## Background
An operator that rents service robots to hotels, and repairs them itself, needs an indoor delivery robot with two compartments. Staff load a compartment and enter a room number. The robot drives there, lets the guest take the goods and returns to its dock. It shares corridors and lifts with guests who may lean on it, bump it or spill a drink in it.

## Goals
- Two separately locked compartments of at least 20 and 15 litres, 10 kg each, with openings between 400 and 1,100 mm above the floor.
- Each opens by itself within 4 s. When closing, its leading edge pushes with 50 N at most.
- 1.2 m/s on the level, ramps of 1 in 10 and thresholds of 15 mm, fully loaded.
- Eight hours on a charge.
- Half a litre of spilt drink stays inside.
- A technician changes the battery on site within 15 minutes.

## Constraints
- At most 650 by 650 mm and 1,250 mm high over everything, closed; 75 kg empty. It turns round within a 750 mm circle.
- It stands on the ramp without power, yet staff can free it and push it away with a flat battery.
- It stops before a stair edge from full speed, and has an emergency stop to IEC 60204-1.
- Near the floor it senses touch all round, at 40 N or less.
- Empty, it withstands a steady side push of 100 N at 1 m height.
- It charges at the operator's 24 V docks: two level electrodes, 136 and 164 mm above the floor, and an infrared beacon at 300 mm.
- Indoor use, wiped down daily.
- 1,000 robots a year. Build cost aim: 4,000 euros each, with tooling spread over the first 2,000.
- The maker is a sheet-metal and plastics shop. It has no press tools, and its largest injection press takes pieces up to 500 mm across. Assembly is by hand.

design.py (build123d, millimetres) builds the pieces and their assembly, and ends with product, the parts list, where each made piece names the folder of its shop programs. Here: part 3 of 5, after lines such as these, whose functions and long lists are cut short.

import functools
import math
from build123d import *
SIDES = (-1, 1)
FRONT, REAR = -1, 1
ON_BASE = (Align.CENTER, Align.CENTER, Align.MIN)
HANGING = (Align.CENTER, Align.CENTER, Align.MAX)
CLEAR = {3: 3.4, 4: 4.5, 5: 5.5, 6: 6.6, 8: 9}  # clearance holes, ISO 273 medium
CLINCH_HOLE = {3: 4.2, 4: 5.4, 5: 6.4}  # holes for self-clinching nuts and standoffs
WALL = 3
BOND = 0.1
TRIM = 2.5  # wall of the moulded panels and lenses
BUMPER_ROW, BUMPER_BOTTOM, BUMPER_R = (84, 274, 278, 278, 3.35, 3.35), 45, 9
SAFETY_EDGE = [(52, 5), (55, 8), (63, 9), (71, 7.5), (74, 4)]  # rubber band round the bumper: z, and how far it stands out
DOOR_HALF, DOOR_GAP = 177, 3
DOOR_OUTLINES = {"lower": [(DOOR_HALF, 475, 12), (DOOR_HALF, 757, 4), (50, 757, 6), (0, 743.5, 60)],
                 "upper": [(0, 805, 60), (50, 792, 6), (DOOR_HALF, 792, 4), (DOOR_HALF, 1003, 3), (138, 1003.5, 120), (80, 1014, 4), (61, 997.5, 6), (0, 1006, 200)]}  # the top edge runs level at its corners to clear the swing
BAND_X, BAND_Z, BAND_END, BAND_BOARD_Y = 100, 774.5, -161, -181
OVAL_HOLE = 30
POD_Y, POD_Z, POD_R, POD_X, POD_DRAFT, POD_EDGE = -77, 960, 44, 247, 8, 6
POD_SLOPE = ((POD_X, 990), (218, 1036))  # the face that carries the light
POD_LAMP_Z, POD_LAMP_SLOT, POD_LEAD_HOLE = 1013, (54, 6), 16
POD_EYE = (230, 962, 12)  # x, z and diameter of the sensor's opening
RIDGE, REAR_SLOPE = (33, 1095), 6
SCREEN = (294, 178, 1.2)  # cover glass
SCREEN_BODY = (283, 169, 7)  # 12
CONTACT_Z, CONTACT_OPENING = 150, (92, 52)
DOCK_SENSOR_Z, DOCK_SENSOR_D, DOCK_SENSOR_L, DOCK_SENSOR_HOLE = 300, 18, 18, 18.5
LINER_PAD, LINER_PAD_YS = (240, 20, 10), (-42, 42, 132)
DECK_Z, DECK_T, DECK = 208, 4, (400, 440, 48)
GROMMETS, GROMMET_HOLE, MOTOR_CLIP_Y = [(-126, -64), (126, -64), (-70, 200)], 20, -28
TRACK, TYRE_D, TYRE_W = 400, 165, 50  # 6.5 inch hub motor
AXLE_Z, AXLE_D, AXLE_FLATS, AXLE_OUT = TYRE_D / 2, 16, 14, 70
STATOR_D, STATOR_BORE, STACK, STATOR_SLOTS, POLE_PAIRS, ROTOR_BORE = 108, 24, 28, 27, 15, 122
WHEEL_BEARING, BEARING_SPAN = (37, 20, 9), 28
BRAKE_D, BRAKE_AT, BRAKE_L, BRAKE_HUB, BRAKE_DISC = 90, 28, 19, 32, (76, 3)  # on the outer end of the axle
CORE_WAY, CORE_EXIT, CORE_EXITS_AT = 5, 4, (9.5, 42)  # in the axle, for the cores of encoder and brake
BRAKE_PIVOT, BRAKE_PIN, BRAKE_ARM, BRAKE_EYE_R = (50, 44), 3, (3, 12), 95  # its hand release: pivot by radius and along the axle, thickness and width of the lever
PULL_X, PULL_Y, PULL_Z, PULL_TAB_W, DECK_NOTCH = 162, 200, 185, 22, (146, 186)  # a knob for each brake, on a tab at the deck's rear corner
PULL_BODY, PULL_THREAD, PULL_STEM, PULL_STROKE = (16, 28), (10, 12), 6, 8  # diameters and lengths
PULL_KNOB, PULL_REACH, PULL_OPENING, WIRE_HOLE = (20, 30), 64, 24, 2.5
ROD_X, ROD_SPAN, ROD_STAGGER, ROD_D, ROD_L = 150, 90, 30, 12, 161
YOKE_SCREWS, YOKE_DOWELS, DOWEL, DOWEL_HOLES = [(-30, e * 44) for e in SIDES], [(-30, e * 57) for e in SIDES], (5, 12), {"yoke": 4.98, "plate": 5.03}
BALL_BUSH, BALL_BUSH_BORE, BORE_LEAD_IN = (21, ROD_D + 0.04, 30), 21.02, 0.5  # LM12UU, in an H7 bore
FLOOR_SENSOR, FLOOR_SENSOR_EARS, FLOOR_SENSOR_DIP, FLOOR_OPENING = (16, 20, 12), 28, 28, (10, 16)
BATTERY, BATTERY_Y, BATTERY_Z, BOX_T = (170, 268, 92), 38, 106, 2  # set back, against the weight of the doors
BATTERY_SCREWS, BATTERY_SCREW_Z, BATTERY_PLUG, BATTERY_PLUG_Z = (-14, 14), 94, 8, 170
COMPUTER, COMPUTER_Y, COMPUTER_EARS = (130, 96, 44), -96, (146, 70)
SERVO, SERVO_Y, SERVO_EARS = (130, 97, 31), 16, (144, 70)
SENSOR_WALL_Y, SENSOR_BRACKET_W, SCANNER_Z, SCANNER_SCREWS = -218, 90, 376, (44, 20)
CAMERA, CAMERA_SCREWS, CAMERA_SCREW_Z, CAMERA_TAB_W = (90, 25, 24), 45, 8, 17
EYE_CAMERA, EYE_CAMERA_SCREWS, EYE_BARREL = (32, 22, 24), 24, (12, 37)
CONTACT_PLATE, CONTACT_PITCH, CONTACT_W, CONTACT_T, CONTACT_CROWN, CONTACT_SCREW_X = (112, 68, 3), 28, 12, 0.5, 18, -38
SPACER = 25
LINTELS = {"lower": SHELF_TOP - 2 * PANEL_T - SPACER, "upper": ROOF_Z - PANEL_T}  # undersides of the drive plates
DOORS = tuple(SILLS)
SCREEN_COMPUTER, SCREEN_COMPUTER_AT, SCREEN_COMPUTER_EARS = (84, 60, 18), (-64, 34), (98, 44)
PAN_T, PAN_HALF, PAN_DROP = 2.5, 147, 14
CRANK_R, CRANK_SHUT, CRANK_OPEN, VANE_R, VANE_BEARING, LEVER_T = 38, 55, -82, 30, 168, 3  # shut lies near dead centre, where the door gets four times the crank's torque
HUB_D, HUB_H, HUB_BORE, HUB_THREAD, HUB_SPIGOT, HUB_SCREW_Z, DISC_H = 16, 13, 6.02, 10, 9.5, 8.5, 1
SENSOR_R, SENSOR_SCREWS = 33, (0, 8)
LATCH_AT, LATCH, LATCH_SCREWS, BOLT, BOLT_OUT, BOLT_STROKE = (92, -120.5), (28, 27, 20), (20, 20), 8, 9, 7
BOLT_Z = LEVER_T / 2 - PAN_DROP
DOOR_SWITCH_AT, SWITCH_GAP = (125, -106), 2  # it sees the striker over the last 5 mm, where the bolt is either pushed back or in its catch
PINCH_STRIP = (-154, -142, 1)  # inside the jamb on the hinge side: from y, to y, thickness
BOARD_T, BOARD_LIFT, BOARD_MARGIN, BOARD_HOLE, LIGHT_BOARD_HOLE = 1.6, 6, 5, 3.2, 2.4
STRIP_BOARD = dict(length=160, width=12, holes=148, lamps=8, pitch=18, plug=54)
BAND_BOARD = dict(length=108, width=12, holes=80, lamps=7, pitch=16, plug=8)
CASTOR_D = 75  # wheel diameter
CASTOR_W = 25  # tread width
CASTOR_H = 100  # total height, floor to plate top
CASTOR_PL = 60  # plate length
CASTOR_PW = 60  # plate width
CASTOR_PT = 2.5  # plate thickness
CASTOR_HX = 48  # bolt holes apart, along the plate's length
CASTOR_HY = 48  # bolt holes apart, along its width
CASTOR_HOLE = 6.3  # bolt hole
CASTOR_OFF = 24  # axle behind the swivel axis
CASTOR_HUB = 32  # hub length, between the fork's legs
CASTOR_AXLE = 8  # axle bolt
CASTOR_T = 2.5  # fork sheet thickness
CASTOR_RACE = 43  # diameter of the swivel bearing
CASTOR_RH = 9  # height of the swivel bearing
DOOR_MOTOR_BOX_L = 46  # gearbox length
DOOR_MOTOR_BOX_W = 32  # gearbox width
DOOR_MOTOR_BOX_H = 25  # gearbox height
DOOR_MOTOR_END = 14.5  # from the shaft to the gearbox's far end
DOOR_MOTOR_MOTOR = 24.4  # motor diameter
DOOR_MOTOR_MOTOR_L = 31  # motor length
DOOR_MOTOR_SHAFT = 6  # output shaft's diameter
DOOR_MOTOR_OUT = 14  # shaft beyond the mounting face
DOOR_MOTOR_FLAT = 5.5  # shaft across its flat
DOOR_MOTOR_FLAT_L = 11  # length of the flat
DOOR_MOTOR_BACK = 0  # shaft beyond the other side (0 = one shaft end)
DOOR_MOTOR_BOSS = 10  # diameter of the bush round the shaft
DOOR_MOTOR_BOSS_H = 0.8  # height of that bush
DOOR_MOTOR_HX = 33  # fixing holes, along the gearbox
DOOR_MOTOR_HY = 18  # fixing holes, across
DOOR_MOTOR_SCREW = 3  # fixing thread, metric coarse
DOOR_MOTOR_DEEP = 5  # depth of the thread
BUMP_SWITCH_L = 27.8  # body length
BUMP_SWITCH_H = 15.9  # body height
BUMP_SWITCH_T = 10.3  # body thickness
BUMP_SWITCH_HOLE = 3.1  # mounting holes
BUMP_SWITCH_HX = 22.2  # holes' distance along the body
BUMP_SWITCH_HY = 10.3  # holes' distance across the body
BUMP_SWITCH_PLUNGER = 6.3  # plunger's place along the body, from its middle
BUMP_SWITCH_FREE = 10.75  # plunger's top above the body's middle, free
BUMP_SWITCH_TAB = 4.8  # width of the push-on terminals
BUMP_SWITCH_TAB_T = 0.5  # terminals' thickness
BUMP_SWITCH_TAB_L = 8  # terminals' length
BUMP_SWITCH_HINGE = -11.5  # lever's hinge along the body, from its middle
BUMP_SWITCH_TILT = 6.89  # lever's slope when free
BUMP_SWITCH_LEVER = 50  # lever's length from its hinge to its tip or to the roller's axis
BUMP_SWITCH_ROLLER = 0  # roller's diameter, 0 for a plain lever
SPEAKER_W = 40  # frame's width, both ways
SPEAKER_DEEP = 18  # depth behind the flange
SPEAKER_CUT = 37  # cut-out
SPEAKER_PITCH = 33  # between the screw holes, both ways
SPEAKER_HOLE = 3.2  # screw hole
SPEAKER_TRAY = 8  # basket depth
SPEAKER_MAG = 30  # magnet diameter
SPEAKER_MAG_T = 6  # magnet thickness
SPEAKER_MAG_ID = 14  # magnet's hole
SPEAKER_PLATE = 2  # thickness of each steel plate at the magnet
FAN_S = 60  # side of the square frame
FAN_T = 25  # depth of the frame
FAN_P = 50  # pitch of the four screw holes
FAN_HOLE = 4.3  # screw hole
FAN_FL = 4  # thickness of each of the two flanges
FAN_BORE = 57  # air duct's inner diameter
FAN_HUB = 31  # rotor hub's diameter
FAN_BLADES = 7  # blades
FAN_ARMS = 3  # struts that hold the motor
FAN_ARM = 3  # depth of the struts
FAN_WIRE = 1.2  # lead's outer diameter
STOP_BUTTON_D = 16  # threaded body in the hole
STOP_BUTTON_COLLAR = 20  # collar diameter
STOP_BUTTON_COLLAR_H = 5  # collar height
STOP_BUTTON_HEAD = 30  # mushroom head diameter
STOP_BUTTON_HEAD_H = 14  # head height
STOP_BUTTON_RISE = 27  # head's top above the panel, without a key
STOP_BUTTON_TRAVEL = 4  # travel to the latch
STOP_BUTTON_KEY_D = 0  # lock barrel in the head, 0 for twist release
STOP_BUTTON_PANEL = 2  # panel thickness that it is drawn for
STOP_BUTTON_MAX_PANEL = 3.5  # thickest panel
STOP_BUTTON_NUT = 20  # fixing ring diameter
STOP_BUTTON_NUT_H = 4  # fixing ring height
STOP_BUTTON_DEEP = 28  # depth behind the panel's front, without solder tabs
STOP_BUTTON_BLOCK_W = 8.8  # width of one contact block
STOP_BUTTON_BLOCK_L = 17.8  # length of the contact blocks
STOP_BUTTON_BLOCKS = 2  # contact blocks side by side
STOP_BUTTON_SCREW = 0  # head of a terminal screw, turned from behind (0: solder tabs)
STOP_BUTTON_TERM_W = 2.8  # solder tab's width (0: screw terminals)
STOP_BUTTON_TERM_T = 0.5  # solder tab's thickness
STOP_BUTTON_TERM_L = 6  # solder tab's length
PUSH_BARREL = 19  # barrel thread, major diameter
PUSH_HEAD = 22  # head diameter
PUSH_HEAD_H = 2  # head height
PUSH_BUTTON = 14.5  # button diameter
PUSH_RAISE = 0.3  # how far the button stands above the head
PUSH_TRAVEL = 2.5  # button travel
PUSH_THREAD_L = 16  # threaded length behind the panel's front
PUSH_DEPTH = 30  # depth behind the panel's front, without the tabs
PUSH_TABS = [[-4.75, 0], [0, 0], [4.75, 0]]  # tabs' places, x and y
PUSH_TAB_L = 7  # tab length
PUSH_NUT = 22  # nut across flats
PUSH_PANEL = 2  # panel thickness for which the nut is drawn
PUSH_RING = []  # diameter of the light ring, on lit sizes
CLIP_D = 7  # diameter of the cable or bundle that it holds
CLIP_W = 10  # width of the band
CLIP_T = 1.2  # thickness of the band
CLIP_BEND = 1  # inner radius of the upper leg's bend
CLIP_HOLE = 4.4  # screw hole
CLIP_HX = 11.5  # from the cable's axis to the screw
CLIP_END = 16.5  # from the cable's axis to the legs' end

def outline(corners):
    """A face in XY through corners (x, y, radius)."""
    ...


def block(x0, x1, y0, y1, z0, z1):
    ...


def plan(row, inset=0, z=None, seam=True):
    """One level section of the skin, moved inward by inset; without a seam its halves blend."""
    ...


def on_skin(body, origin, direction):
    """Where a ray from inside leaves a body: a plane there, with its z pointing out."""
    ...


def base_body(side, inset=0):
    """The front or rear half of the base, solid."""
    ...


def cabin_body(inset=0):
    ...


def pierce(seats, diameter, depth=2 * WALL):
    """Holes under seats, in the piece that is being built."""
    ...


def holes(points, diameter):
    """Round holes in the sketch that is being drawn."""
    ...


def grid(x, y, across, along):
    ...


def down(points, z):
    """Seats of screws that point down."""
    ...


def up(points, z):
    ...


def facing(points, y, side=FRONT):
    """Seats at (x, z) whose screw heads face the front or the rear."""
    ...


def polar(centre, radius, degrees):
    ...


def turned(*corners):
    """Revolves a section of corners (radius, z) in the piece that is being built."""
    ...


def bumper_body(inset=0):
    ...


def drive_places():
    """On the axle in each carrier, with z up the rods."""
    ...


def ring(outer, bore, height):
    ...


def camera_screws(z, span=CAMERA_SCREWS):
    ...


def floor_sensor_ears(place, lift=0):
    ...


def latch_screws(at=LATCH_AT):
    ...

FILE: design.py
def light_board(board):
    with BuildPart() as laminate:
        with BuildSketch():
            RectangleRounded(board["length"], board["width"], 3)
            holes([(s * board["holes"] / 2, 0) for s in SIDES], LIGHT_BOARD_HOLE)
        extrude(amount=BOARD_T)
    return laminate.part


def make_strip_board():
    return light_board(STRIP_BOARD)


def make_band_board():
    return light_board(BAND_BOARD)


# ================================================================ Bought parts

def brake_flat():
    """The flat on the axle that takes the brake's torque."""
    return block(8, 12, -7, 7, BRAKE_AT + 3 * BRAKE_DISC[1], BRAKE_AT + BRAKE_L)


def make_hub_motor_brake():
    """Counter plate, armature and magnet: springs squeeze the disc unless the coil has current."""
    outer, bore, clear, t, end = BRAKE_D / 2, WHEEL_BEARING[1] / 2, BRAKE_HUB / 2 + 2, BRAKE_DISC[1], BRAKE_AT + BRAKE_L
    wide, (pivot, level) = BRAKE_ARM[1], BRAKE_PIVOT
    with BuildPart() as brake:
        turned((clear, BRAKE_AT + 2 * t), (outer, BRAKE_AT + 2 * t), (outer, end - 2), (outer - 2, end), (bore, end), (bore, BRAKE_AT + 3 * t), (clear, BRAKE_AT + 3 * t))
        with Locations((0, 0, BRAKE_AT + t)), PolarLocations(outer - 3.5, 3):
            Cylinder(2.5, t, align=ON_BASE)
        add(Pos(0, 0, BRAKE_AT) * ring(BRAKE_D, 2 * clear, t))
        add(brake_flat())
        add(block(outer - 2, BRAKE_EYE_R + wide / 2, -wide / 2, wide / 2, BRAKE_AT, BRAKE_AT + t))  # abutment for the sheath of the release cable
        pierce(down([(BRAKE_EYE_R, 0)], BRAKE_AT + t), WIRE_HOLE)
        for s in SIDES:
            add(block(outer - 4, pivot + 3, s * (wide / 2 + 0.2), s * (wide / 2 + 3), level - 4, end))
        with Locations(Location((pivot, 0, level), (90, 0, 0))):
            Cylinder(BRAKE_PIN / 2, wide + 2)
    return brake.part


def make_hub_motor_brake_lever():
    """Pulled toward the tyre, it draws the armature off the disc; its tie bolts aren't drawn"""
    (thick, wide), (pivot, level) = BRAKE_ARM, BRAKE_PIVOT
    with BuildPart() as lever:
        add(block(pivot, BRAKE_EYE_R + wide / 2, -wide / 2, wide / 2, level - thick / 2, level + thick / 2))
        with Locations(Location((pivot, 0, level), (90, 0, 0))):
            Cylinder(thick, wide)
            Cylinder(BRAKE_PIN / 2 + 0.05, wide, mode=Mode.SUBTRACT)
    return lever.part


def make_brake_pull():
    """Its shoulder lies on z = 0 and its thread runs up; the twist lock is inside."""
    (body, length), (thread, nose) = PULL_BODY, PULL_THREAD
    with BuildPart() as pull:
        turned((0, -length), (body / 2 - 3, -length), (body / 2, 3 - length), (body / 2, 0), (thread / 2, 0), (thread / 2, nose), (0, nose))
        pierce(down([(0, 0)], nose), PULL_STEM + 0.1, nose + 2 * PULL_STROKE)
        Hole(WIRE_HOLE / 2)
    return pull.part


def make_brake_knob():
    stem, radius, root = PULL_STEM / 2, PULL_KNOB[0] / 2, PULL_REACH - PULL_KNOB[1]
    with BuildPart() as knob:
        turned((0, -2 * PULL_STROKE), (stem, -2 * PULL_STROKE), (stem, root), (radius, root), (radius, PULL_REACH), (0, PULL_REACH))
        fillet(knob.edges().sort_by(Axis.Z)[-1], 2)
        with Locations((0, 0, PULL_REACH - 9)):
            Torus(radius + 2, 6, mode=Mode.SUBTRACT)  # finger groove
    return knob.part


def make_hub_motor_brake_disc():
    """Splined on the rotor's hub; the splines aren't drawn"""
    return ring(BRAKE_DISC[0], BRAKE_HUB, BRAKE_DISC[1] - 0.2)


def make_hub_motor_axle():
    """Along z, with the clamped end at -z; the cable comes through its bore, which runs on under the outer bearing to the brake."""
    journal, end, way_end = WHEEL_BEARING[1] / 2, BRAKE_AT + BRAKE_L, CORE_EXITS_AT[1] + CORE_WAY / 2
    with BuildPart() as axle:
        turned((4, -AXLE_OUT), (AXLE_D / 2 - 0.5, -AXLE_OUT), (AXLE_D / 2, 0.5 - AXLE_OUT), (AXLE_D / 2, -33), (journal, -33), (journal, -BEARING_SPAN / 2), (STATOR_BORE / 2, -BEARING_SPAN / 2),
               (STATOR_BORE / 2, BEARING_SPAN / 2), (journal, BEARING_SPAN / 2), (journal, end), (0, end), (0, way_end), (CORE_WAY / 2, way_end), (CORE_WAY / 2, -5), (4, -5))
        pierce([Plane((0, STATOR_BORE / 2, -9.5), z_dir=(0, 1, 0))], 7, STATOR_BORE / 2)
        pierce([Plane((0, STATOR_BORE / 2, z), z_dir=(0, 1, 0)) for z in CORE_EXITS_AT], CORE_EXIT, STATOR_BORE / 2)
        for s in SIDES:
            add(block(s * AXLE_FLATS / 2, s * AXLE_D, -AXLE_D, AXLE_D, 3.8 - AXLE_OUT, -33.8), mode=Mode.SUBTRACT)  # the ends of the flats locate it in the carrier
        add(brake_flat(), mode=Mode.SUBTRACT)
    return axle.part


@functools.cache
def make_hub_motor_stator():
    bore, outer, half = STATOR_BORE / 2, STATOR_D / 2, STACK / 2
    with BuildPart() as stator:
        turned((bore, -4), (34, -4), (34, -half), (outer, -half), (outer, half), (34, half), (34, 4), (bore, 4))
        with PolarLocations(outer - 8, STATOR_SLOTS):
            Box(12, 5.5, STACK, mode=Mode.SUBTRACT)
        with PolarLocations(outer - 1, STATOR_SLOTS):
            Box(4, 2, STACK, mode=Mode.SUBTRACT)
    return stator.part


def make_hub_motor_winding():
    with BuildPart() as winding:
        add(Pos(0, 0, -STACK / 2 - 3) * ring(STATOR_D - 5, STATOR_D - 27, STACK + 6))
        add(make_hub_motor_stator(), mode=Mode.SUBTRACT)
    return winding.part


def make_hub_motor_encoder():
    return ring(56, STATOR_BORE, 7)


def make_hub_motor_bearing():
    """6904-2RS"""
    outer, bore, width = WHEEL_BEARING
    with BuildPart() as bearing:
        add(ring(*WHEEL_BEARING))
        with Locations((0, 0, 0), (0, 0, width - 0.5)):
            add(ring(outer - 5, bore + 5, 0.5), mode=Mode.SUBTRACT)  # the seals lie below the rings' faces
    return bearing.part


def make_hub_motor_magnets():
    with BuildPart() as magnets:
        add(Pos(0, 0, -STACK / 2) * ring(ROTOR_BORE, STATOR_D + 1, STACK))
        with PolarLocations(STATOR_D / 2, 2 * POLE_PAIRS):
            Box(6, 1, STACK, mode=Mode.SUBTRACT)
    return magnets.part


def make_hub_motor_rotor():
    half, seat, near, far = TYRE_W / 2, WHEEL_BEARING[0] / 2, BEARING_SPAN / 2, BEARING_SPAN / 2 + WHEEL_BEARING[2] + 0.1
    hub = BRAKE_AT + 2 * BRAKE_DISC[1] + 1
    with BuildPart() as rotor:
        turned((10.5, -half - 2), (22, -half - 2), (28, 2 - half), (58, 2 - half), (60, -half), (65, -half), (65, half), (60, half), (58, half - 2), (28, half - 2), (22, half + 2), (BRAKE_HUB / 2, half + 2),
               (BRAKE_HUB / 2, hub), (10.5, hub), (10.5, far), (seat, far), (seat, near), (23, near), (26, 19), (ROTOR_BORE / 2, 19), (ROTOR_BORE / 2, -19), (26, -19), (23, -near), (seat, -near), (seat, -far), (10.5, -far))
        with Locations((0, 0, half - 2)), PolarLocations(50, 6):
            Cylinder(3.5, 2, align=ON_BASE)
    return rotor.part


def make_hub_motor_tyre():
    with BuildPart() as tyre:
        with BuildSketch(Plane.XZ):
            add(outline([(65, -TYRE_W / 2, 0), (TYRE_D / 2, -TYRE_W / 2, 9), (TYRE_D / 2, TYRE_W / 2, 9), (65, TYRE_W / 2, 0)]))
            with Locations((TYRE_D / 2, 0)), GridLocations(1, 8, 1, 4):
                Rectangle(4, 2, mode=Mode.SUBTRACT)
        revolve(axis=Axis.Z)
    return tyre.part


def make_ball_bush():
    with BuildPart() as bush:
        Cylinder(BALL_BUSH[0] / 2, BALL_BUSH[2], align=ON_BASE)
        chamfer(bush.edges().filter_by(GeomType.CIRCLE), 0.4)
        Hole(BALL_BUSH[1] / 2)
    return bush.part


def make_safety_edge():
    """A rubber profile with a contact strip inside, which closes wherever it is pressed."""
    with BuildPart() as edge:
        loft([plan(BUMPER_ROW, -out, z, seam=False) for z, out in SAFETY_EDGE], ruled=True)
        add(bumper_body(-BOND / 2), mode=Mode.SUBTRACT)
    return edge.part


def pinch_strip(door):
    y0, y1, thickness = PINCH_STRIP
    heights = [z for x, z, _ in DOOR_OUTLINES[door] if x == DOOR_HALF]
    with BuildPart() as strip:
        add(block(-260, -150, y0, y1, *heights))
        add(cabin_body(WALL + BOND / 2), mode=Mode.INTERSECT)
        add(cabin_body(WALL + thickness), mode=Mode.SUBTRACT)
    return strip.part


def make_lower_pinch_strip():
    return pinch_strip("lower")


def make_upper_pinch_strip():
    return pinch_strip("upper")

def make_eye_camera():
    """Its back lies on y = 0, and its lens stands in the bezel's hole."""
    with BuildPart() as camera:
        with BuildSketch(Plane.XZ):
            RectangleRounded(EYE_CAMERA[0], EYE_CAMERA[2], 2)
        extrude(amount=EYE_CAMERA[1])
        with BuildSketch(Plane.XZ):
            Circle(EYE_BARREL[0] / 2)
        extrude(amount=EYE_BARREL[1])
        pierce(facing([(0, 0)], -EYE_BARREL[1]), 8, 0.5)
        pierce(facing(camera_screws(0, EYE_CAMERA_SCREWS), 0, REAR), 3)
    return camera.part


def make_dock_sensor():
    radius = DOCK_SENSOR_D / 2
    with BuildPart() as sensor:
        turned((0, -DOCK_SENSOR_L), (radius - 1, -DOCK_SENSOR_L), (radius, 1 - DOCK_SENSOR_L), (radius, 0), (radius + 4, 0), (radius + 3, 2), (0, 2))
    return sensor.part


def make_floor_sensor():
    with BuildPart() as sensor:
        add(slab(*FLOOR_SENSOR))
        with BuildSketch():
            SlotCenterToCenter(FLOOR_SENSOR_EARS, 8, rotation=90)
        extrude(amount=2)
        pierce(floor_sensor_ears(Location(), 2), CLEAR[3])
        pierce(down([(0, 0)], FLOOR_SENSOR[2]), 6, 1)
    return sensor.part


def make_battery():
    with BuildPart() as battery:
        Box(*BATTERY, align=ON_BASE)
        fillet(battery.edges().filter_by(Axis.Y), 5)
        add(block(-25, 25, BATTERY[1] / 2, BATTERY[1] / 2 + 3, BATTERY_SCREW_Z - BATTERY_Z - 6, 20))  # fixing lip
        with Locations((GROMMETS[2][0], BATTERY[1] / 2, BATTERY_PLUG_Z - BATTERY_Z)):
            Box(16, 2 * BATTERY_PLUG, 8)  # XT60 socket with signal pins
        pierce(facing([(x, BATTERY_SCREW_Z - BATTERY_Z) for x in BATTERY_SCREWS], BATTERY[1] / 2 + 3, REAR), CLEAR[4])
    return battery.part


def cased_unit(size, ears, fins):
    with BuildPart() as unit:
        with BuildSketch():
            RectangleRounded(ears[0] + 10, size[1], 3)
            holes(grid(0, 0, *ears), CLEAR[4])
        extrude(amount=2)
        with BuildSketch():
            RectangleRounded(*size[:2], 3)
        extrude(amount=size[2])
        with Locations((0, 0, size[2])), GridLocations(8, 1, fins, 1):
            Box(5, size[1], size[2] / 5, align=HANGING, mode=Mode.SUBTRACT)
    return unit.part


def make_navigation_computer():
    return cased_unit(COMPUTER, COMPUTER_EARS, 15)


def make_servo_drive():
    return cased_unit(SERVO, SERVO_EARS, 9)


def make_screen_computer():
    return cased_unit(SCREEN_COMPUTER, SCREEN_COMPUTER_EARS, 7)


def make_scanner():
    with BuildPart() as scanner:
        turned((0, 0), (35, 0), (35, 33), (33, 35), (30, 54), (27, 57), (0, 57))
        pierce(up(grid(0, 0, *SCANNER_SCREWS), 0), 3)
    return scanner.part


def make_depth_camera():
    """Its back lies on y = 0."""
    with BuildPart() as camera:
        with BuildSketch(Plane.XZ):
            RectangleRounded(CAMERA[0], CAMERA[2], 8)
        extrude(amount=CAMERA[1])
        pierce(facing([(x, 0) for x in (-28, 0, 28)], -CAMERA[1]), 11, 1.5)
        pierce(facing(camera_screws(0), 0, REAR), 3)
    return camera.part


def make_screen():
    with BuildPart() as screen:
        with BuildSketch():
            RectangleRounded(*SCREEN[:2], 2)
        extrude(amount=SCREEN[2])
        with BuildSketch():
            RectangleRounded(*SCREEN_BODY[:2], 2)
        extrude(amount=-SCREEN_BODY[2])
    return screen.part


def slab(length, width, height):
    with BuildPart() as part:
        with BuildSketch():
            RectangleRounded(length, width, 1)
        extrude(amount=height)
    return part.part


def make_liner_pad():
    return slab(*LINER_PAD)


def make_antenna():
    return slab(18, 60, 1)


def make_pod_lamp():
    return slab(66, 16, 1.6)


def make_range_sensor():
    with BuildPart() as sensor:
        add(slab(14, 20, 22))
        pierce([Plane((-7, 0, POD_X - TRIM - POD_EYE[0]), z_dir=(-1, 0, 0))], 9, 1)
    return sensor.part


def make_touch_sensor():
    with BuildPart() as sensor:
        Cylinder(OVAL_HOLE / 2 - 2, 8, align=ON_BASE)
    return sensor.part


def flat_switch(height):
    """It senses downward, at the end away from its screws."""
    with BuildPart() as switch:
        Box(26, 12, height, align=HANGING)
        pierce(down([(r, 0) for r in SENSOR_SCREWS], 0), 3, 7)
    return switch.part


def make_proximity_switch():
    return flat_switch(PAN_DROP - SWITCH_GAP)


def make_door_switch():
    return flat_switch(PAN_DROP - LEVER_T - SWITCH_GAP)


def make_latch_body():
    """Solenoid, spring and the contact that the thrown bolt closes are inside; the bolt's collar runs in a chamber."""
    with BuildPart() as body:
        Box(*LATCH, align=HANGING)
        with Locations((LATCH[0] / 2, 0, BOLT_Z)):
            Box(16, BOLT + 0.2, BOLT + 0.2, mode=Mode.SUBTRACT)
        with Locations((5 - BOLT_STROKE / 2, 0, BOLT_Z)):
            Box(BOLT_STROKE + 6, BOLT + 3.2, BOLT + 3.2, mode=Mode.SUBTRACT)
        pierce(down(latch_screws((0, 0)), 0), 3, 7)
    return body.part


def make_latch_bolt():
    tip = LATCH[0] / 2 + BOLT_OUT
    with BuildPart() as bolt:
        with BuildSketch(Plane.XY.offset(BOLT_Z)):
            add(outline([(2, -BOLT / 2, 0), (tip - 7, -BOLT / 2, 0), (tip, BOLT / 2 - 1, 0), (tip, BOLT / 2, 0), (2, BOLT / 2, 0)]))
        extrude(amount=BOLT / 2, both=True)
        with Locations((5, 0, BOLT_Z)):
            Box(6, BOLT + 3, BOLT + 3)
    return bolt.part


def make_disc_spring():
    """DIN 2093 B 20, 1.35 high when free."""
    with BuildPart() as disc:
        turned((5.1, DISC_H - 0.8), (10, 0), (10, 0.8), (5.1, DISC_H))
    return disc.part


def make_grommet():
    with BuildPart() as grommet:
        turned((7.5, 2), (12.5, 2), (12.5, 0), (10, 0), (10, -DECK_T), (11.5, -DECK_T), (9.5, -DECK_T - 2), (7.5, -DECK_T - 2))
    return grommet.part


def hexagon(across, z0, z1, mode=Mode.ADD):
    extrude(Pos(0, 0, z0) * outline([(*polar((0, 0), across / math.sqrt(3), 60 * k), 0) for k in range(6)]), amount=z1 - z0, mode=mode)


def cap_screw(size, length):
    """ISO 4762"""
    head, key = {3: (5.5, 2.5), 4: (7, 3), 5: (8.5, 4), 6: (10, 5), 8: (13, 6)}[size]
    with BuildPart() as screw:
        turned((0, -length), (size / 2, -length), (size / 2, 0), (head / 2, 0), (head / 2, size), (0, size))
        hexagon(key, size / 2, size, Mode.SUBTRACT)
    return screw.part


def button_screw(size, length):
    """ISO 7380"""
    head, height, key = {3: (5.7, 1.65, 2), 4: (7.6, 2.2, 2.5)}[size]
    with BuildPart() as screw:
        turned((0, -length), (size / 2, -length), (size / 2, 0), (head / 2, 0), (head / 2, 0.2 * height), (0.4 * head, 0.65 * height), (0.24 * head, height), (0, height))
        hexagon(key, 0.3 * height, height, Mode.SUBTRACT)
    return screw.part


def make_countersunk_screw():
    """ISO 10642 M4x14"""
    with BuildPart() as screw:
        turned((0, -14), (2, -14), (2, -2.48), (4.48, 0), (0, 0))
        hexagon(2.5, -1.8, 0, Mode.SUBTRACT)
    return screw.part


def tapping_screw(size, length):
    with BuildPart() as screw:
        turned((0, -length), (0.1 * size, -length), (size / 2, 0.8 * size - length), (size / 2, 0), (0.95 * size, 0), (0.95 * size, 0.5 * size), (0.62 * size, 0.83 * size), (0, 0.83 * size))
        with Locations(*[Location((0, 0, 0.83 * size), (0, 0, turn)) for turn in (0, 90)]):
            Box(size, 0.2 * size, 0.4 * size, align=HANGING, mode=Mode.SUBTRACT)
    return screw.part


def shoulder_screw(shoulder, length, size, thread):
    head, height = shoulder + 4, shoulder - 1
    with BuildPart() as screw:
        turned((0, -thread), (size / 2, -thread), (size / 2, 0), (shoulder / 2, 0), (shoulder / 2, length), (head / 2, length), (head / 2, length + height), (0, length + height))
        hexagon(shoulder / 2, length + 2, length + height, Mode.SUBTRACT)
    return screw.part


def make_set_screw():
    """ISO 4026 M4x5"""
    with BuildPart() as screw:
        turned((0, -5), (1.5, -5), (2, -4.5), (2, 0), (0, 0))
        hexagon(2, -2, 0, Mode.SUBTRACT)
    return screw.part


def nut(size, across, height):
    with BuildPart() as part:
        hexagon(across, 0, height)
        Hole(size / 2)
    return part.part


def make_dome_nut():
    """DIN 1587 M4"""
    with BuildPart() as part:
        hexagon(7, 0, 3.2)
        Cylinder(3.25, 8, align=ON_BASE)
        fillet(part.edges().sort_by(Axis.Z)[-1], 3)
        pierce(up([(0, 0)], 0), 4, 5.5)
    return part.part


def clinch_nut(size):
    body, height = {3: (6.3, 1.5), 4: (7.9, 2), 5: (8.7, 2), 6: (11, 4)}[size]
    with BuildPart() as part:
        turned((size / 2, -0.9), (CLINCH_HOLE[size] / 2, -0.9), (CLINCH_HOLE[size] / 2, 0), (body / 2, 0), (body / 2, height), (size / 2, height))
    return part.part


def make_dowel():
    """ISO 2338"""
    with BuildPart() as pin:
        Cylinder(DOWEL[0] / 2, DOWEL[1], align=ON_BASE)
        chamfer(pin.edges().filter_by(GeomType.CIRCLE), 0.4)
    return pin.part


def make_stud_standoff():
    with BuildPart() as standoff:
        hexagon(7, 0, SPACER)
        Cylinder(2, SPACER + 6, align=ON_BASE)
        pierce(up([(0, 0)], 0), 4, 10)
    return standoff.part


def make_castor_plate():
    with BuildPart() as plate:
        with Locations((0, 0, -CASTOR_PT / 2)):
            Box(CASTOR_PL, CASTOR_PW, CASTOR_PT)
        fillet(plate.edges().filter_by(Axis.Z), 2.5 * CASTOR_PT)
        with GridLocations(CASTOR_HX, CASTOR_HY, 2, 2):
            Hole(CASTOR_HOLE / 2)
        with Locations((0, 0, -CASTOR_PT)):  # upper ball race
            Cone(0.36 * CASTOR_RACE, 0.46 * CASTOR_RACE, 0.45 * CASTOR_RH, rotation=(180, 0, 0), align=(Align.CENTER, Align.CENTER, Align.MIN))
        floor = CASTOR_PT + CASTOR_RH + CASTOR_T
        with Locations((0, 0, -floor / 2 - 0.2)):  # king pin, riveted under the fork
            Cylinder(CASTOR_AXLE / 2 + 1, floor + 0.4 - CASTOR_PT)
        with Locations((0, 0, -floor - 0.2)):
            Cone(0.8 * CASTOR_AXLE + 1, 0.6 * CASTOR_AXLE, 0.3 * CASTOR_AXLE, rotation=(180, 0, 0), align=(Align.CENTER, Align.CENTER, Align.MIN))
    return plate.part


def make_castor_fork():
    top, axle = -CASTOR_PT - CASTOR_RH, CASTOR_D / 2 - CASTOR_H
    with BuildPart() as fork:
        with BuildSketch(Plane.YZ):  # bent sheet: a crown and two legs
            with Locations((0, top - CASTOR_H)):
                RectangleRounded(CASTOR_HUB + 2 * CASTOR_T, 2 * CASTOR_H, 2.5 * CASTOR_T)
                RectangleRounded(CASTOR_HUB, 2 * CASTOR_H - 2 * CASTOR_T, 1.5 * CASTOR_T, mode=Mode.SUBTRACT)
        extrude(amount=2 * CASTOR_D, both=True)
        with BuildSketch(Plane.XZ):  # outline from the side
            with Locations((-CASTOR_OFF, axle)):
                Circle(1.3 * CASTOR_AXLE)
            with Locations((0, top - CASTOR_RH / 2)):
                Rectangle(CASTOR_RACE, CASTOR_RH)
            make_hull()
        extrude(amount=CASTOR_D, both=True, mode=Mode.INTERSECT)
        with Locations((0, 0, top)):  # lower ball race
            Cone(CASTOR_RACE / 2, 0.46 * CASTOR_RACE, 0.5 * CASTOR_RH, align=(Align.CENTER, Align.CENTER, Align.MIN))
        with Locations((0, 0, top)):
            Cylinder(CASTOR_AXLE / 2 + 1.1, 3 * CASTOR_RH, mode=Mode.SUBTRACT)
        with Locations(Location((-CASTOR_OFF, 0, axle), (90, 0, 0))):
            Cylinder(CASTOR_AXLE / 2, CASTOR_HUB + 2 * CASTOR_T + 1.6 * CASTOR_AXLE)
        for side in (-1, 1):  # bolt head and nut
            with BuildSketch(Plane((-CASTOR_OFF, side * (CASTOR_HUB / 2 + CASTOR_T), axle), (1, 0, 0), (0, side, 0))):
                RegularPolygon(0.8 * CASTOR_AXLE, 6, major_radius=False)
            extrude(amount=0.65 * CASTOR_AXLE)
    return fork.part


def make_castor_wheel():
    with BuildPart() as wheel:
        with Locations(Location((-CASTOR_OFF, 0, CASTOR_D / 2 - CASTOR_H), (90, 0, 0))):
            Cylinder(CASTOR_D / 2, CASTOR_W)
        fillet(wheel.edges().filter_by(GeomType.CIRCLE), 0.16 * CASTOR_W)
        for side in (-1, 1):
            with Locations(Location((-CASTOR_OFF, side * CASTOR_W / 2, CASTOR_D / 2 - CASTOR_H), (90, 0, 0))):
                Cylinder(0.38 * CASTOR_D, 0.06 * CASTOR_W, mode=Mode.SUBTRACT)  # the rim lies in from the tread
                Cylinder(0.33 * CASTOR_D, 0.6 * CASTOR_W, mode=Mode.SUBTRACT)
        with Locations(Location((-CASTOR_OFF, 0, CASTOR_D / 2 - CASTOR_H), (90, 0, 0))):
            Cylinder(0.9 * CASTOR_AXLE + 2, CASTOR_HUB - 0.4)
            Cylinder(CASTOR_AXLE / 2 + 0.1, 2 * CASTOR_HUB, mode=Mode.SUBTRACT)
    return wheel.part


def make_door_motor_gearbox():
    mid = DOOR_MOTOR_END - DOOR_MOTOR_BOX_L / 2
    with BuildPart() as gearbox:
        with Locations((mid, 0, -DOOR_MOTOR_BOX_H / 2)):
            Box(DOOR_MOTOR_BOX_L, DOOR_MOTOR_BOX_W, DOOR_MOTOR_BOX_H)
        fillet(gearbox.edges().filter_by(Axis.Z), 3)
        with BuildSketch(Plane.XY.offset(-2)):
            with Locations((mid, 0)):
                RectangleRounded(DOOR_MOTOR_BOX_L, DOOR_MOTOR_BOX_W, 3)
                RectangleRounded(DOOR_MOTOR_BOX_L - 0.8, DOOR_MOTOR_BOX_W - 0.8, 2.6, mode=Mode.SUBTRACT)
        extrude(amount=-0.4, mode=Mode.SUBTRACT)  # the joint under the cover plate
        with Locations((0, 0, DOOR_MOTOR_BOSS_H / 2)):
            Cylinder(DOOR_MOTOR_BOSS / 2, DOOR_MOTOR_BOSS_H)
        with Locations((0, 0, -DOOR_MOTOR_BOX_H / 2)):
            Cylinder(DOOR_MOTOR_SHAFT / 2 + 0.05, 2 * DOOR_MOTOR_BOX_H, mode=Mode.SUBTRACT)
        with Locations(*[(mid + x * DOOR_MOTOR_HX / 2, y * DOOR_MOTOR_HY / 2, -DOOR_MOTOR_DEEP / 2) for x in (-1, 1) for y in (-1, 1)]):
            Cylinder(DOOR_MOTOR_SCREW / 2, DOOR_MOTOR_DEEP, mode=Mode.SUBTRACT)
    return gearbox.part


def make_door_motor_motor():
    back = DOOR_MOTOR_END - DOOR_MOTOR_BOX_L - DOOR_MOTOR_MOTOR_L
    with BuildPart() as motor:
        with Locations(Location((back + DOOR_MOTOR_MOTOR_L / 2, 0, -DOOR_MOTOR_BOX_H / 2), (0, 90, 0))):
            Cylinder(DOOR_MOTOR_MOTOR / 2, DOOR_MOTOR_MOTOR_L)
        fillet(motor.faces().sort_by(Axis.X)[0].edges(), 1.5)
        with Locations(Location((back - 1.2, 0, -DOOR_MOTOR_BOX_H / 2), (0, 90, 0))):
            Cylinder(DOOR_MOTOR_MOTOR * 0.2, 2.4)  # the rear bearing
    return motor.part


def make_door_motor_tags():
    back = DOOR_MOTOR_END - DOOR_MOTOR_BOX_L - DOOR_MOTOR_MOTOR_L
    with BuildPart() as tags:
        with Locations((back - 4, DOOR_MOTOR_MOTOR * 0.33, -DOOR_MOTOR_BOX_H / 2), (back - 4, -DOOR_MOTOR_MOTOR * 0.33, -DOOR_MOTOR_BOX_H / 2)):
            Box(8, 0.5, 2.8)
            Cylinder(0.6, 3, rotation=(90, 0, 0), mode=Mode.SUBTRACT)
    return tags.part


def make_door_motor_shaft():
    with BuildPart() as shaft:
        with Locations((0, 0, (DOOR_MOTOR_OUT - DOOR_MOTOR_BOX_H - DOOR_MOTOR_BACK) / 2)):
            Cylinder(DOOR_MOTOR_SHAFT / 2, DOOR_MOTOR_OUT + DOOR_MOTOR_BOX_H + DOOR_MOTOR_BACK)
        chamfer(shaft.edges().filter_by(GeomType.CIRCLE), 0.4)
        with Locations((DOOR_MOTOR_FLAT, 0, DOOR_MOTOR_OUT - DOOR_MOTOR_FLAT_L / 2)):
            Box(DOOR_MOTOR_SHAFT, DOOR_MOTOR_SHAFT, DOOR_MOTOR_FLAT_L, mode=Mode.SUBTRACT)
        if DOOR_MOTOR_BACK:
            with Locations((DOOR_MOTOR_FLAT, 0, DOOR_MOTOR_FLAT_L / 2 - DOOR_MOTOR_BOX_H - DOOR_MOTOR_BACK)):
                Box(DOOR_MOTOR_SHAFT, DOOR_MOTOR_SHAFT, DOOR_MOTOR_FLAT_L, mode=Mode.SUBTRACT)
    return shaft.part


def make_bump_switch_body():
    mid = BUMP_SWITCH_T / 2
    with BuildPart() as body:
        with Locations((0, 0, mid)):
            Box(BUMP_SWITCH_L, BUMP_SWITCH_H, BUMP_SWITCH_T)
        fillet(body.edges().filter_by(Axis.Z), 1)
        with Locations(*[(BUMP_SWITCH_HINGE, BUMP_SWITCH_H / 2 + 0.2, z) for z in (1.2, BUMP_SWITCH_T - 1.2)]):
            Box(3, 2, 2.4)  # ears that hold the lever's pin
        with Locations((BUMP_SWITCH_HINGE, BUMP_SWITCH_H / 2 + 0.25, mid)):
            Cylinder(0.8, BUMP_SWITCH_T - 2, mode=Mode.SUBTRACT)
        with Locations(*[(s * BUMP_SWITCH_HX / 2, -s * BUMP_SWITCH_HY / 2, mid) for s in (-1, 1)]):
            Cylinder(BUMP_SWITCH_HOLE / 2, BUMP_SWITCH_T, mode=Mode.SUBTRACT)
        with Locations((0, 0, BUMP_SWITCH_T)):
            Box(14, 8, 0.5, mode=Mode.SUBTRACT)  # the sunk field for the ratings
        with Locations(Location((BUMP_SWITCH_PLUNGER, BUMP_SWITCH_H / 2, mid), (90, 0, 0))):
            Cylinder(2, 12, mode=Mode.SUBTRACT)
        with Locations((-9, -BUMP_SWITCH_H / 2 - BUMP_SWITCH_TAB_L / 2 + 0.5, mid)):
            Box(BUMP_SWITCH_TAB_T, BUMP_SWITCH_TAB_L + 1, BUMP_SWITCH_TAB)  # common
        with Locations(*[(BUMP_SWITCH_L / 2 + BUMP_SWITCH_TAB_L / 2 - 0.5, y, mid) for y in (4.5, -1.5)]):
            Box(BUMP_SWITCH_TAB_L + 1, BUMP_SWITCH_TAB_T, BUMP_SWITCH_TAB)  # normally closed, normally open
        with Locations(Location((-9, -BUMP_SWITCH_H / 2 - BUMP_SWITCH_TAB_L + 3, mid), (0, 90, 0))):
            Cylinder(0.8, 3, mode=Mode.SUBTRACT)
        with Locations(Location((BUMP_SWITCH_L / 2 + BUMP_SWITCH_TAB_L - 3, 1.5, mid), (90, 0, 0))):
            Cylinder(0.8, 9, mode=Mode.SUBTRACT)
    return body.part


def make_bump_switch_lever():
    hinge, mid = BUMP_SWITCH_H / 2 + 0.25, BUMP_SWITCH_T / 2
    with BuildPart() as lever:
        with Locations((BUMP_SWITCH_HINGE, hinge, mid)):
            Cylinder(0.7, BUMP_SWITCH_T - 2.2)  # the pin that it swings on
        with Locations(Location((BUMP_SWITCH_HINGE, hinge, mid), (0, 0, BUMP_SWITCH_TILT))):
            with Locations((BUMP_SWITCH_LEVER / 2, 0.65, 0)):
                Box(BUMP_SWITCH_LEVER, 0.5, 4.4)
            if BUMP_SWITCH_ROLLER:
                with Locations(*[(BUMP_SWITCH_LEVER, 0.4 + BUMP_SWITCH_ROLLER / 4 + 0.5, z) for z in (-1.95, 1.95)]):
                    Box(3, BUMP_SWITCH_ROLLER / 2 + 1, 0.5)  # cheeks
                with Locations((BUMP_SWITCH_LEVER, 1.2 + BUMP_SWITCH_ROLLER / 2, 0)):
                    Cylinder(BUMP_SWITCH_ROLLER / 2, 3.2)  # the roller, which turns on its rivet
                    Cylinder(0.8, 5)
        with Locations(Location((BUMP_SWITCH_PLUNGER, BUMP_SWITCH_FREE + 0.1, mid), (90, 0, 0))):
            Cylinder(1.5, 4, align=(Align.CENTER, Align.CENTER, Align.MIN))  # the plunger, which goes down with the lever
    return lever.part


def make_speaker_frame():
    a, b = SPEAKER_CUT / 2 - 1.5, min(SPEAKER_MAG / 2 + 3, SPEAKER_CUT / 2 - 2)
    with BuildPart() as frame:
        with BuildSketch(Plane.XZ):  # 0.8 mm sheet, pressed to a bowl
            with BuildLine():
                Polyline((0, -SPEAKER_TRAY), (b, -SPEAKER_TRAY), (a + 0.9, 0), (a + 0.9, 0.8), (a, 0.8), (b - 0.9, -SPEAKER_TRAY + 0.8), (0, -SPEAKER_TRAY + 0.8), close=True)
            make_face()
        revolve(axis=Axis.Z)
        with PolarLocations((a + b) / 2, 4):
            with Locations((0, 0, -SPEAKER_TRAY * 0.48)):
                Box(12, SPEAKER_CUT * 0.42, SPEAKER_TRAY * 0.5, mode=Mode.SUBTRACT)  # windows behind the cone
        with BuildSketch():
            with BuildSketch(mode=Mode.PRIVATE) as rounds:
                Circle(SPEAKER_W / 2)
                with GridLocations(SPEAKER_PITCH, SPEAKER_PITCH, 2, 2):
                    Circle(SPEAKER_HOLE)
            make_hull(rounds.sketch.edges())
            Circle(a, mode=Mode.SUBTRACT)
            with GridLocations(SPEAKER_PITCH, SPEAKER_PITCH, 2, 2):
                Circle(SPEAKER_HOLE / 2, mode=Mode.SUBTRACT)
        extrude(amount=0.8)
        with Locations((0, 0, -SPEAKER_TRAY), (0, 0, -SPEAKER_TRAY - SPEAKER_PLATE - SPEAKER_MAG_T)):
            Cylinder(SPEAKER_MAG / 2 - 1, SPEAKER_PLATE, align=(Align.CENTER, Align.CENTER, Align.MAX))
        with Locations((0, 0, -SPEAKER_TRAY)):
            Cylinder(SPEAKER_MAG_ID / 2 - 2, SPEAKER_DEEP - SPEAKER_TRAY, align=(Align.CENTER, Align.CENTER, Align.MAX))  # the pole
    return frame.part


def make_speaker_magnet():
    with BuildPart() as magnet:
        with Locations((0, 0, -SPEAKER_TRAY - SPEAKER_PLATE)):
            Cylinder(SPEAKER_MAG / 2, SPEAKER_MAG_T, align=(Align.CENTER, Align.CENTER, Align.MAX))
            Cylinder(SPEAKER_MAG_ID / 2, SPEAKER_MAG_T, align=(Align.CENTER, Align.CENTER, Align.MAX), mode=Mode.SUBTRACT)
        chamfer(magnet.edges().filter_by(GeomType.CIRCLE), 0.5)
    return magnet.part


def make_speaker_cone():
    a, c, low, roll = SPEAKER_CUT / 2 - 1.5, SPEAKER_MAG_ID / 2 - 1.4, -SPEAKER_TRAY + 2.5, 0.08 * SPEAKER_W
    with BuildPart() as cone:
        with BuildSketch(Plane.XZ):  # edge, half-round roll, cone and dust cap: one curve drawn twice, 0.4 mm apart
            with BuildLine():
                for z in (0.8, 1.2):
                    Line((a + 1.5, z), (a - 0.5, z))
                    ThreePointArc((a - 0.5, z), (a - 0.5 - roll / 2, z + 0.35 * roll), (a - 0.5 - roll, z))
                    Line((a - 0.5 - roll, z), (c, low + z))
                    ThreePointArc((c, low + z), (c / 2, low + z + 0.26 * c), (0, low + z + 0.35 * c))
                Line((a + 1.5, 0.8), (a + 1.5, 1.2))
                Line((0, low + 0.35 * c + 0.8), (0, low + 0.35 * c + 1.2))
            make_face()
        revolve(axis=Axis.Z)
        with BuildSketch(Plane.XY.offset(0.8)):  # the card ring that holds the edge down
            Circle(SPEAKER_W / 2 - 0.5)
            Circle(a + 0.5, mode=Mode.SUBTRACT)
            with GridLocations(SPEAKER_PITCH, SPEAKER_PITCH, 2, 2):
                Circle(SPEAKER_HOLE, mode=Mode.SUBTRACT)
        extrude(amount=1.2)
    return cone.part


def make_speaker_terminals():
    inner = SPEAKER_MAG / 2 - 0.9
    long = min(SPEAKER_CUT / 2 - 0.8, SPEAKER_MAG / 2 + 8) - inner  # so that the tags pass the cut-out
    with BuildPart() as terminals:
        with Locations((0, -inner, -SPEAKER_TRAY)):
            Box(10, 2.8, 1, align=(Align.CENTER, Align.MAX, Align.MAX))  # fibre board under the bowl's floor
        with Locations((-3, -inner, -SPEAKER_TRAY - 1), (3, -inner, -SPEAKER_TRAY - 1)):
            Box(2.4, long, 0.5, align=(Align.CENTER, Align.MAX, Align.MAX))
    return terminals.part


def make_fan_frame():
    with BuildPart() as frame:
        with BuildSketch(Plane.XY, Plane.XY.offset(FAN_T - FAN_FL)):
            RectangleRounded(FAN_S, FAN_S, (FAN_S - FAN_P) * 0.42)
        extrude(amount=FAN_FL)
        with Locations((0, 0, FAN_T / 2)):
            Cylinder(FAN_S / 2 - 0.2, FAN_T)
            Cylinder(FAN_BORE / 2, FAN_T, mode=Mode.SUBTRACT)
        with Locations((0, 0, FAN_ARM / 2)):
            Cylinder(FAN_HUB / 2, FAN_ARM)  # motor's base, with the circuit board inside
        reach = (FAN_BORE + 1 - FAN_HUB) / 2 + 1
        for k in range(FAN_ARMS):
            with Locations(Location((0, 0, 0), (0, 0, 360 / FAN_ARMS * k - 90)) * Location((FAN_HUB / 2 - 1 + reach / 2, 0, FAN_ARM / 2))):
                Box(reach, 2 * FAN_WIRE + 1.4, FAN_ARM)
        with Locations(*[(x, y, FAN_T / 2) for x in (-FAN_P / 2, FAN_P / 2) for y in (-FAN_P / 2, FAN_P / 2)]):
            Cylinder(FAN_HOLE, FAN_T)  # closed corners bear the screws
            Cylinder(FAN_HOLE / 2, FAN_T, mode=Mode.SUBTRACT)
        with Locations((0, -FAN_HUB / 2 + 1 - FAN_S / 2, FAN_WIRE / 2)):
            Box(2 * FAN_WIRE + 0.1, FAN_S, FAN_WIRE + 0.1, mode=Mode.SUBTRACT)  # the leads' channel, out through the flange
    return frame.part


def make_fan_rotor():
    low, high = FAN_ARM + 0.4, FAN_T - 0.5
    tall, tip = high - low - 0.8, FAN_BORE / 2 - 0.012 * FAN_S - 0.1
    with BuildPart() as blade:
        for r, lean in ((FAN_HUB / 2 - 0.6, 48), (tip + 2, 28)):
            c, s = math.cos(math.radians(lean)), math.sin(math.radians(lean))
            half = tall / s / 2 * 0.94
            with BuildSketch(Plane((r, 0, (low + high) / 2), (0, c, s), (1, 0, 0))):
                with BuildLine():
                    ThreePointArc((-half, 0), (0, half * 0.14 + 0.5 + FAN_S / 150), (half, 0))
                    ThreePointArc((half, 0), (0, half * 0.14), (-half, 0))
                make_face()
        loft()
        with Locations((0, 0, (low + high) / 2)):
            Cylinder(tip, high - low, mode=Mode.INTERSECT)
    with BuildPart() as rotor:
        with Locations((0, 0, (low + high) / 2)):
            Cylinder(FAN_HUB / 2, high - low)
        fillet(rotor.edges().group_by(Axis.Z)[-1], FAN_HUB * 0.04)
        for k in range(FAN_BLADES):
            add(blade.part.rotate(Axis.Z, 360 / FAN_BLADES * k))
    return rotor.part


def make_fan_leads():
    start, end = -FAN_HUB / 2 + 0.9, -FAN_S / 2 - 12  # the first 12 mm of about 300
    with BuildPart() as leads:
        with Locations(*[Location((x, (start + end) / 2, FAN_WIRE / 2), (90, 0, 0)) for x in (-FAN_WIRE / 2, FAN_WIRE / 2)]):
            Cylinder(FAN_WIRE / 2 - 0.02, start - end)
    return leads.part


def make_stop_button_body():
    with BuildPart() as body:
        Cylinder(STOP_BUTTON_COLLAR / 2, STOP_BUTTON_COLLAR_H, align=(Align.CENTER, Align.CENTER, Align.MIN))
        fillet(body.edges().group_by(Axis.Z)[-1], 1.2)
        Cylinder(STOP_BUTTON_D / 2, STOP_BUTTON_MAX_PANEL + STOP_BUTTON_NUT_H + 2, rotation=(180, 0, 0), align=(Align.CENTER, Align.CENTER, Align.MIN))
        with Locations((0, 0, STOP_BUTTON_COLLAR_H)):
            Cylinder(0.41 * STOP_BUTTON_D + 0.15, 2 * STOP_BUTTON_TRAVEL + 2, mode=Mode.SUBTRACT)  # the head's stem slides here
    return body.part


def make_stop_button_head():
    with BuildPart() as head:
        with Locations((0, 0, STOP_BUTTON_RISE - STOP_BUTTON_HEAD_H / 2)):
            Cylinder(STOP_BUTTON_HEAD / 2, STOP_BUTTON_HEAD_H)
        fillet(head.edges().group_by(Axis.Z)[-1], 0.5 * STOP_BUTTON_HEAD_H)
        fillet(head.edges().group_by(Axis.Z)[0], 1.5)
        with Locations((0, 0, STOP_BUTTON_COLLAR_H - 0.8)):
            Cylinder(0.41 * STOP_BUTTON_D, STOP_BUTTON_RISE - STOP_BUTTON_COLLAR_H - 2, align=(Align.CENTER, Align.CENTER, Align.MIN))
        if STOP_BUTTON_KEY_D:
            with Locations((0, 0, STOP_BUTTON_RISE - 1)):
                Cylinder(STOP_BUTTON_KEY_D / 2, 5, align=(Align.CENTER, Align.CENTER, Align.MIN))
            with Locations((0, 0, STOP_BUTTON_RISE + 4)):
                Box(2, 0.55 * STOP_BUTTON_KEY_D, 6, mode=Mode.SUBTRACT)  # keyway
        else:
            with BuildSketch(Plane.XY.offset(STOP_BUTTON_RISE)):  # arrows that show the way to turn
                for a in (0, 120, 240):
                    SlotArc(CenterArc((0, 0), 0.19 * STOP_BUTTON_HEAD, a, 60), 0.035 * STOP_BUTTON_HEAD)
                    with Locations(Location((0.19 * STOP_BUTTON_HEAD * math.cos(math.radians(a)), 0.19 * STOP_BUTTON_HEAD * math.sin(math.radians(a)), 0), (0, 0, a + 30))):
                        RegularPolygon(0.07 * STOP_BUTTON_HEAD, 3)
            extrude(amount=-0.7, mode=Mode.SUBTRACT)
    return head.part


def make_stop_button_nut():
    with BuildPart() as nut:
        with Locations((0, 0, -STOP_BUTTON_PANEL - STOP_BUTTON_NUT_H / 2)):
            Cylinder(STOP_BUTTON_NUT / 2, STOP_BUTTON_NUT_H)
            with PolarLocations(STOP_BUTTON_NUT / 2, 12):
                Cylinder(0.05 * STOP_BUTTON_NUT, STOP_BUTTON_NUT_H, mode=Mode.SUBTRACT)
            Cylinder(STOP_BUTTON_D / 2, STOP_BUTTON_NUT_H, mode=Mode.SUBTRACT)
    return nut.part


def make_stop_button_contacts():
    top = -STOP_BUTTON_MAX_PANEL - STOP_BUTTON_NUT_H - 2
    with BuildPart() as contacts:
        with Locations((0, 0, top - 3)):
            Box(STOP_BUTTON_COLLAR, STOP_BUTTON_COLLAR, 6)  # coupling on the body's end
        fillet(contacts.edges().filter_by(Axis.Z), 2)
        with Locations((0, 0, (top - 6 - STOP_BUTTON_DEEP) / 2)):
            with GridLocations(STOP_BUTTON_BLOCK_W, 0, STOP_BUTTON_BLOCKS, 1):
                Box(STOP_BUTTON_BLOCK_W - 0.3, STOP_BUTTON_BLOCK_L, STOP_BUTTON_DEEP + top - 6)
        if STOP_BUTTON_SCREW:
            with GridLocations(STOP_BUTTON_BLOCK_W, STOP_BUTTON_BLOCK_L, STOP_BUTTON_BLOCKS, 2):
                with Locations((0, 0, 8 - STOP_BUTTON_DEEP)):
                    Box(4.5, 12, 4.5, mode=Mode.SUBTRACT)  # the wire goes in at the block's end
            with GridLocations(STOP_BUTTON_BLOCK_W, STOP_BUTTON_BLOCK_L - 10, STOP_BUTTON_BLOCKS, 2):
                with Locations((0, 0, -STOP_BUTTON_DEEP)):
                    Cylinder(STOP_BUTTON_SCREW / 2 + 0.5, 6, mode=Mode.SUBTRACT)
                with Locations((0, 0, 2.2 - STOP_BUTTON_DEEP)):
                    Cylinder(STOP_BUTTON_SCREW / 2, 2.4)  # terminal screw, sunk
                with Locations((0, 0, 1 - STOP_BUTTON_DEEP)):
                    Box(STOP_BUTTON_SCREW, 1, 1.6, mode=Mode.SUBTRACT)
        else:
            with Locations((0, 0, -STOP_BUTTON_DEEP - STOP_BUTTON_TERM_L / 2)):
                with GridLocations(STOP_BUTTON_BLOCK_W, STOP_BUTTON_BLOCK_L - 1.6 * STOP_BUTTON_TERM_W, STOP_BUTTON_BLOCKS, 2):
                    Box(STOP_BUTTON_TERM_W, STOP_BUTTON_TERM_T, STOP_BUTTON_TERM_L)
    return contacts.part


def make_push_body():
    with BuildPart() as body:
        with Locations((0, 0, PUSH_HEAD_H / 2)):
            Cylinder(PUSH_HEAD / 2, PUSH_HEAD_H)
        chamfer(body.edges().sort_by(Axis.Z)[-1], 0.8)
        with Locations((0, 0, -PUSH_THREAD_L / 2)):
            Cylinder(PUSH_BARREL / 2, PUSH_THREAD_L)
        with Locations((0, 0, -PUSH_DEPTH / 2)):
            Cylinder(PUSH_BARREL / 2 - 1, PUSH_DEPTH)  # plastic switch block
        with Locations(*[(x, y, -PUSH_DEPTH - PUSH_TAB_L / 2) for x, y in PUSH_TABS]):
            Box(0.5, 2.2 if PUSH_BARREL < 14 else 2.8, PUSH_TAB_L)
        with Locations(*[Location((x, y, -PUSH_DEPTH - PUSH_TAB_L + 2), (0, 90, 0)) for x, y in PUSH_TABS]):
            Cylinder(0.6, 1, mode=Mode.SUBTRACT)
        for ring in PUSH_RING:  # light ring round the button
            with Locations((0, 0, PUSH_HEAD_H)):
                Cylinder(ring / 2, 0.5, mode=Mode.SUBTRACT)
        with Locations((0, 0, PUSH_HEAD_H - 2.6 - PUSH_TRAVEL)):
            Cylinder(PUSH_BUTTON / 2 + 0.1, 9, align=(Align.CENTER, Align.CENTER, Align.MIN), mode=Mode.SUBTRACT)
    return body.part


def make_push_button():
    with BuildPart() as button:
        with Locations((0, 0, PUSH_HEAD_H - 2.5)):
            Cylinder(PUSH_BUTTON / 2, 2.5 + PUSH_RAISE, align=(Align.CENTER, Align.CENTER, Align.MIN))
        fillet(button.edges().sort_by(Axis.Z)[-1], 0.25)
    return button.part


def make_push_nut():
    with BuildPart() as nut:
        with BuildSketch(Plane.XY.offset(-PUSH_PANEL)):
            RegularPolygon(PUSH_NUT / 2, 6, major_radius=False)
            Circle(PUSH_BARREL / 2 + 0.04, mode=Mode.SUBTRACT)
        extrude(amount=-3)
    return nut.part


def make_clip_band():
    r, b = CLIP_D / 2 + CLIP_T / 2, CLIP_BEND + CLIP_T / 2  # to the middle of the band: the loop, the upper leg's bend
    zl, zu = r + CLIP_T / 2, 1.5 * CLIP_T + 0.2
    fall = math.asin((zl - zu - b) / (r + b))
    xb = (r + b) * math.cos(fall)
    deg = math.degrees(fall)
    with BuildPart() as band:
        with BuildLine(Plane.XZ) as path:
            Line((CLIP_END, CLIP_T / 2), (0, CLIP_T / 2))
            CenterArc((0, zl), r, -90, -270 - deg)
            CenterArc((xb, zu + b), b, 180 - deg, 90 + deg)
            Line((xb, zu), (CLIP_END, zu))
        with BuildSketch(Plane(origin=(CLIP_END, 0, CLIP_T / 2), x_dir=(0, 1, 0), z_dir=(-1, 0, 0))):
            Rectangle(CLIP_W, CLIP_T)
        sweep(path=path.line)
        with Locations((CLIP_HX, 0)):
            Cylinder(CLIP_HOLE / 2, 10, mode=Mode.SUBTRACT)
        fillet(band.edges().filter_by(Axis.Z).group_by(Axis.X)[-1], 0.4 * CLIP_W)  # the legs' rounded ends
    return band.part


# ================================================================ Places of the copies

def at(points, z, turn=(0, 0, 0)):
    return [Location((x, y, z), turn) for x, y in points]


def on_drives(point, z, turn=(0, 0, 0)):
    """The same place on both door drives."""
    return [Location((*point, LINTELS[door] + z), turn) for door in DOORS]

def placed(piece, places):
    return [(place.location if isinstance(place, Plane) else place) * piece for place in places]


def wheel_places():
    """With z outward along the axle, and x up the rods."""
    return [drive * Plane((s * (TRACK / 2 - ROD_X), 0, 0), (0, 0, 1), (s, 0, 0)).location for s, drive in zip(SIDES, drive_places())]


def pull_seats(y=PULL_Y - DECK_T):
    return facing([(s * PULL_X, PULL_Z) for s in SIDES], y, REAR)


def contact_plane():
    seat = on_skin(base_body(REAR), (0, 100, CONTACT_Z), (0, 1, 0))
    return Plane(seat.offset(BOND / 2).origin, (1, 0, 0), seat.z_dir)


def contact_places():
    return [contact_plane().location * Pos(0, s * CONTACT_PITCH / 2) for s in SIDES]


def in_pods(place):
    """A place in the right pod and its twin in the left one."""
    return [Location((0, POD_Y, 0), (0, 0, turn)) * place for turn in (180, 0)]


def pod_lamp_place():
    (x0, z0), (x1, z1) = POD_SLOPE
    inside = Plane((x0, 0, z0), (0, 1, 0), (z0 - z1, 0, x1 - x0)).offset(TRIM)
    return Location(inside.shift_origin(Axis((0, 0, POD_LAMP_Z), (1, 0, 0))))


def antenna_places():
    return [Location((0, RIDGE[0], RIDGE[1] - WALL), (-REAR_SLOPE, 0, 0)) * Location((s * 105, 60, 0), (180, 0, 0)) for s in SIDES]


def touch_plane():
    seat = on_skin(cabin_body(-TRIM - 2 * BOND), (0, -100, BAND_Z), (0, -1, 0))
    return Plane(seat.origin, z_dir=-seat.z_dir)
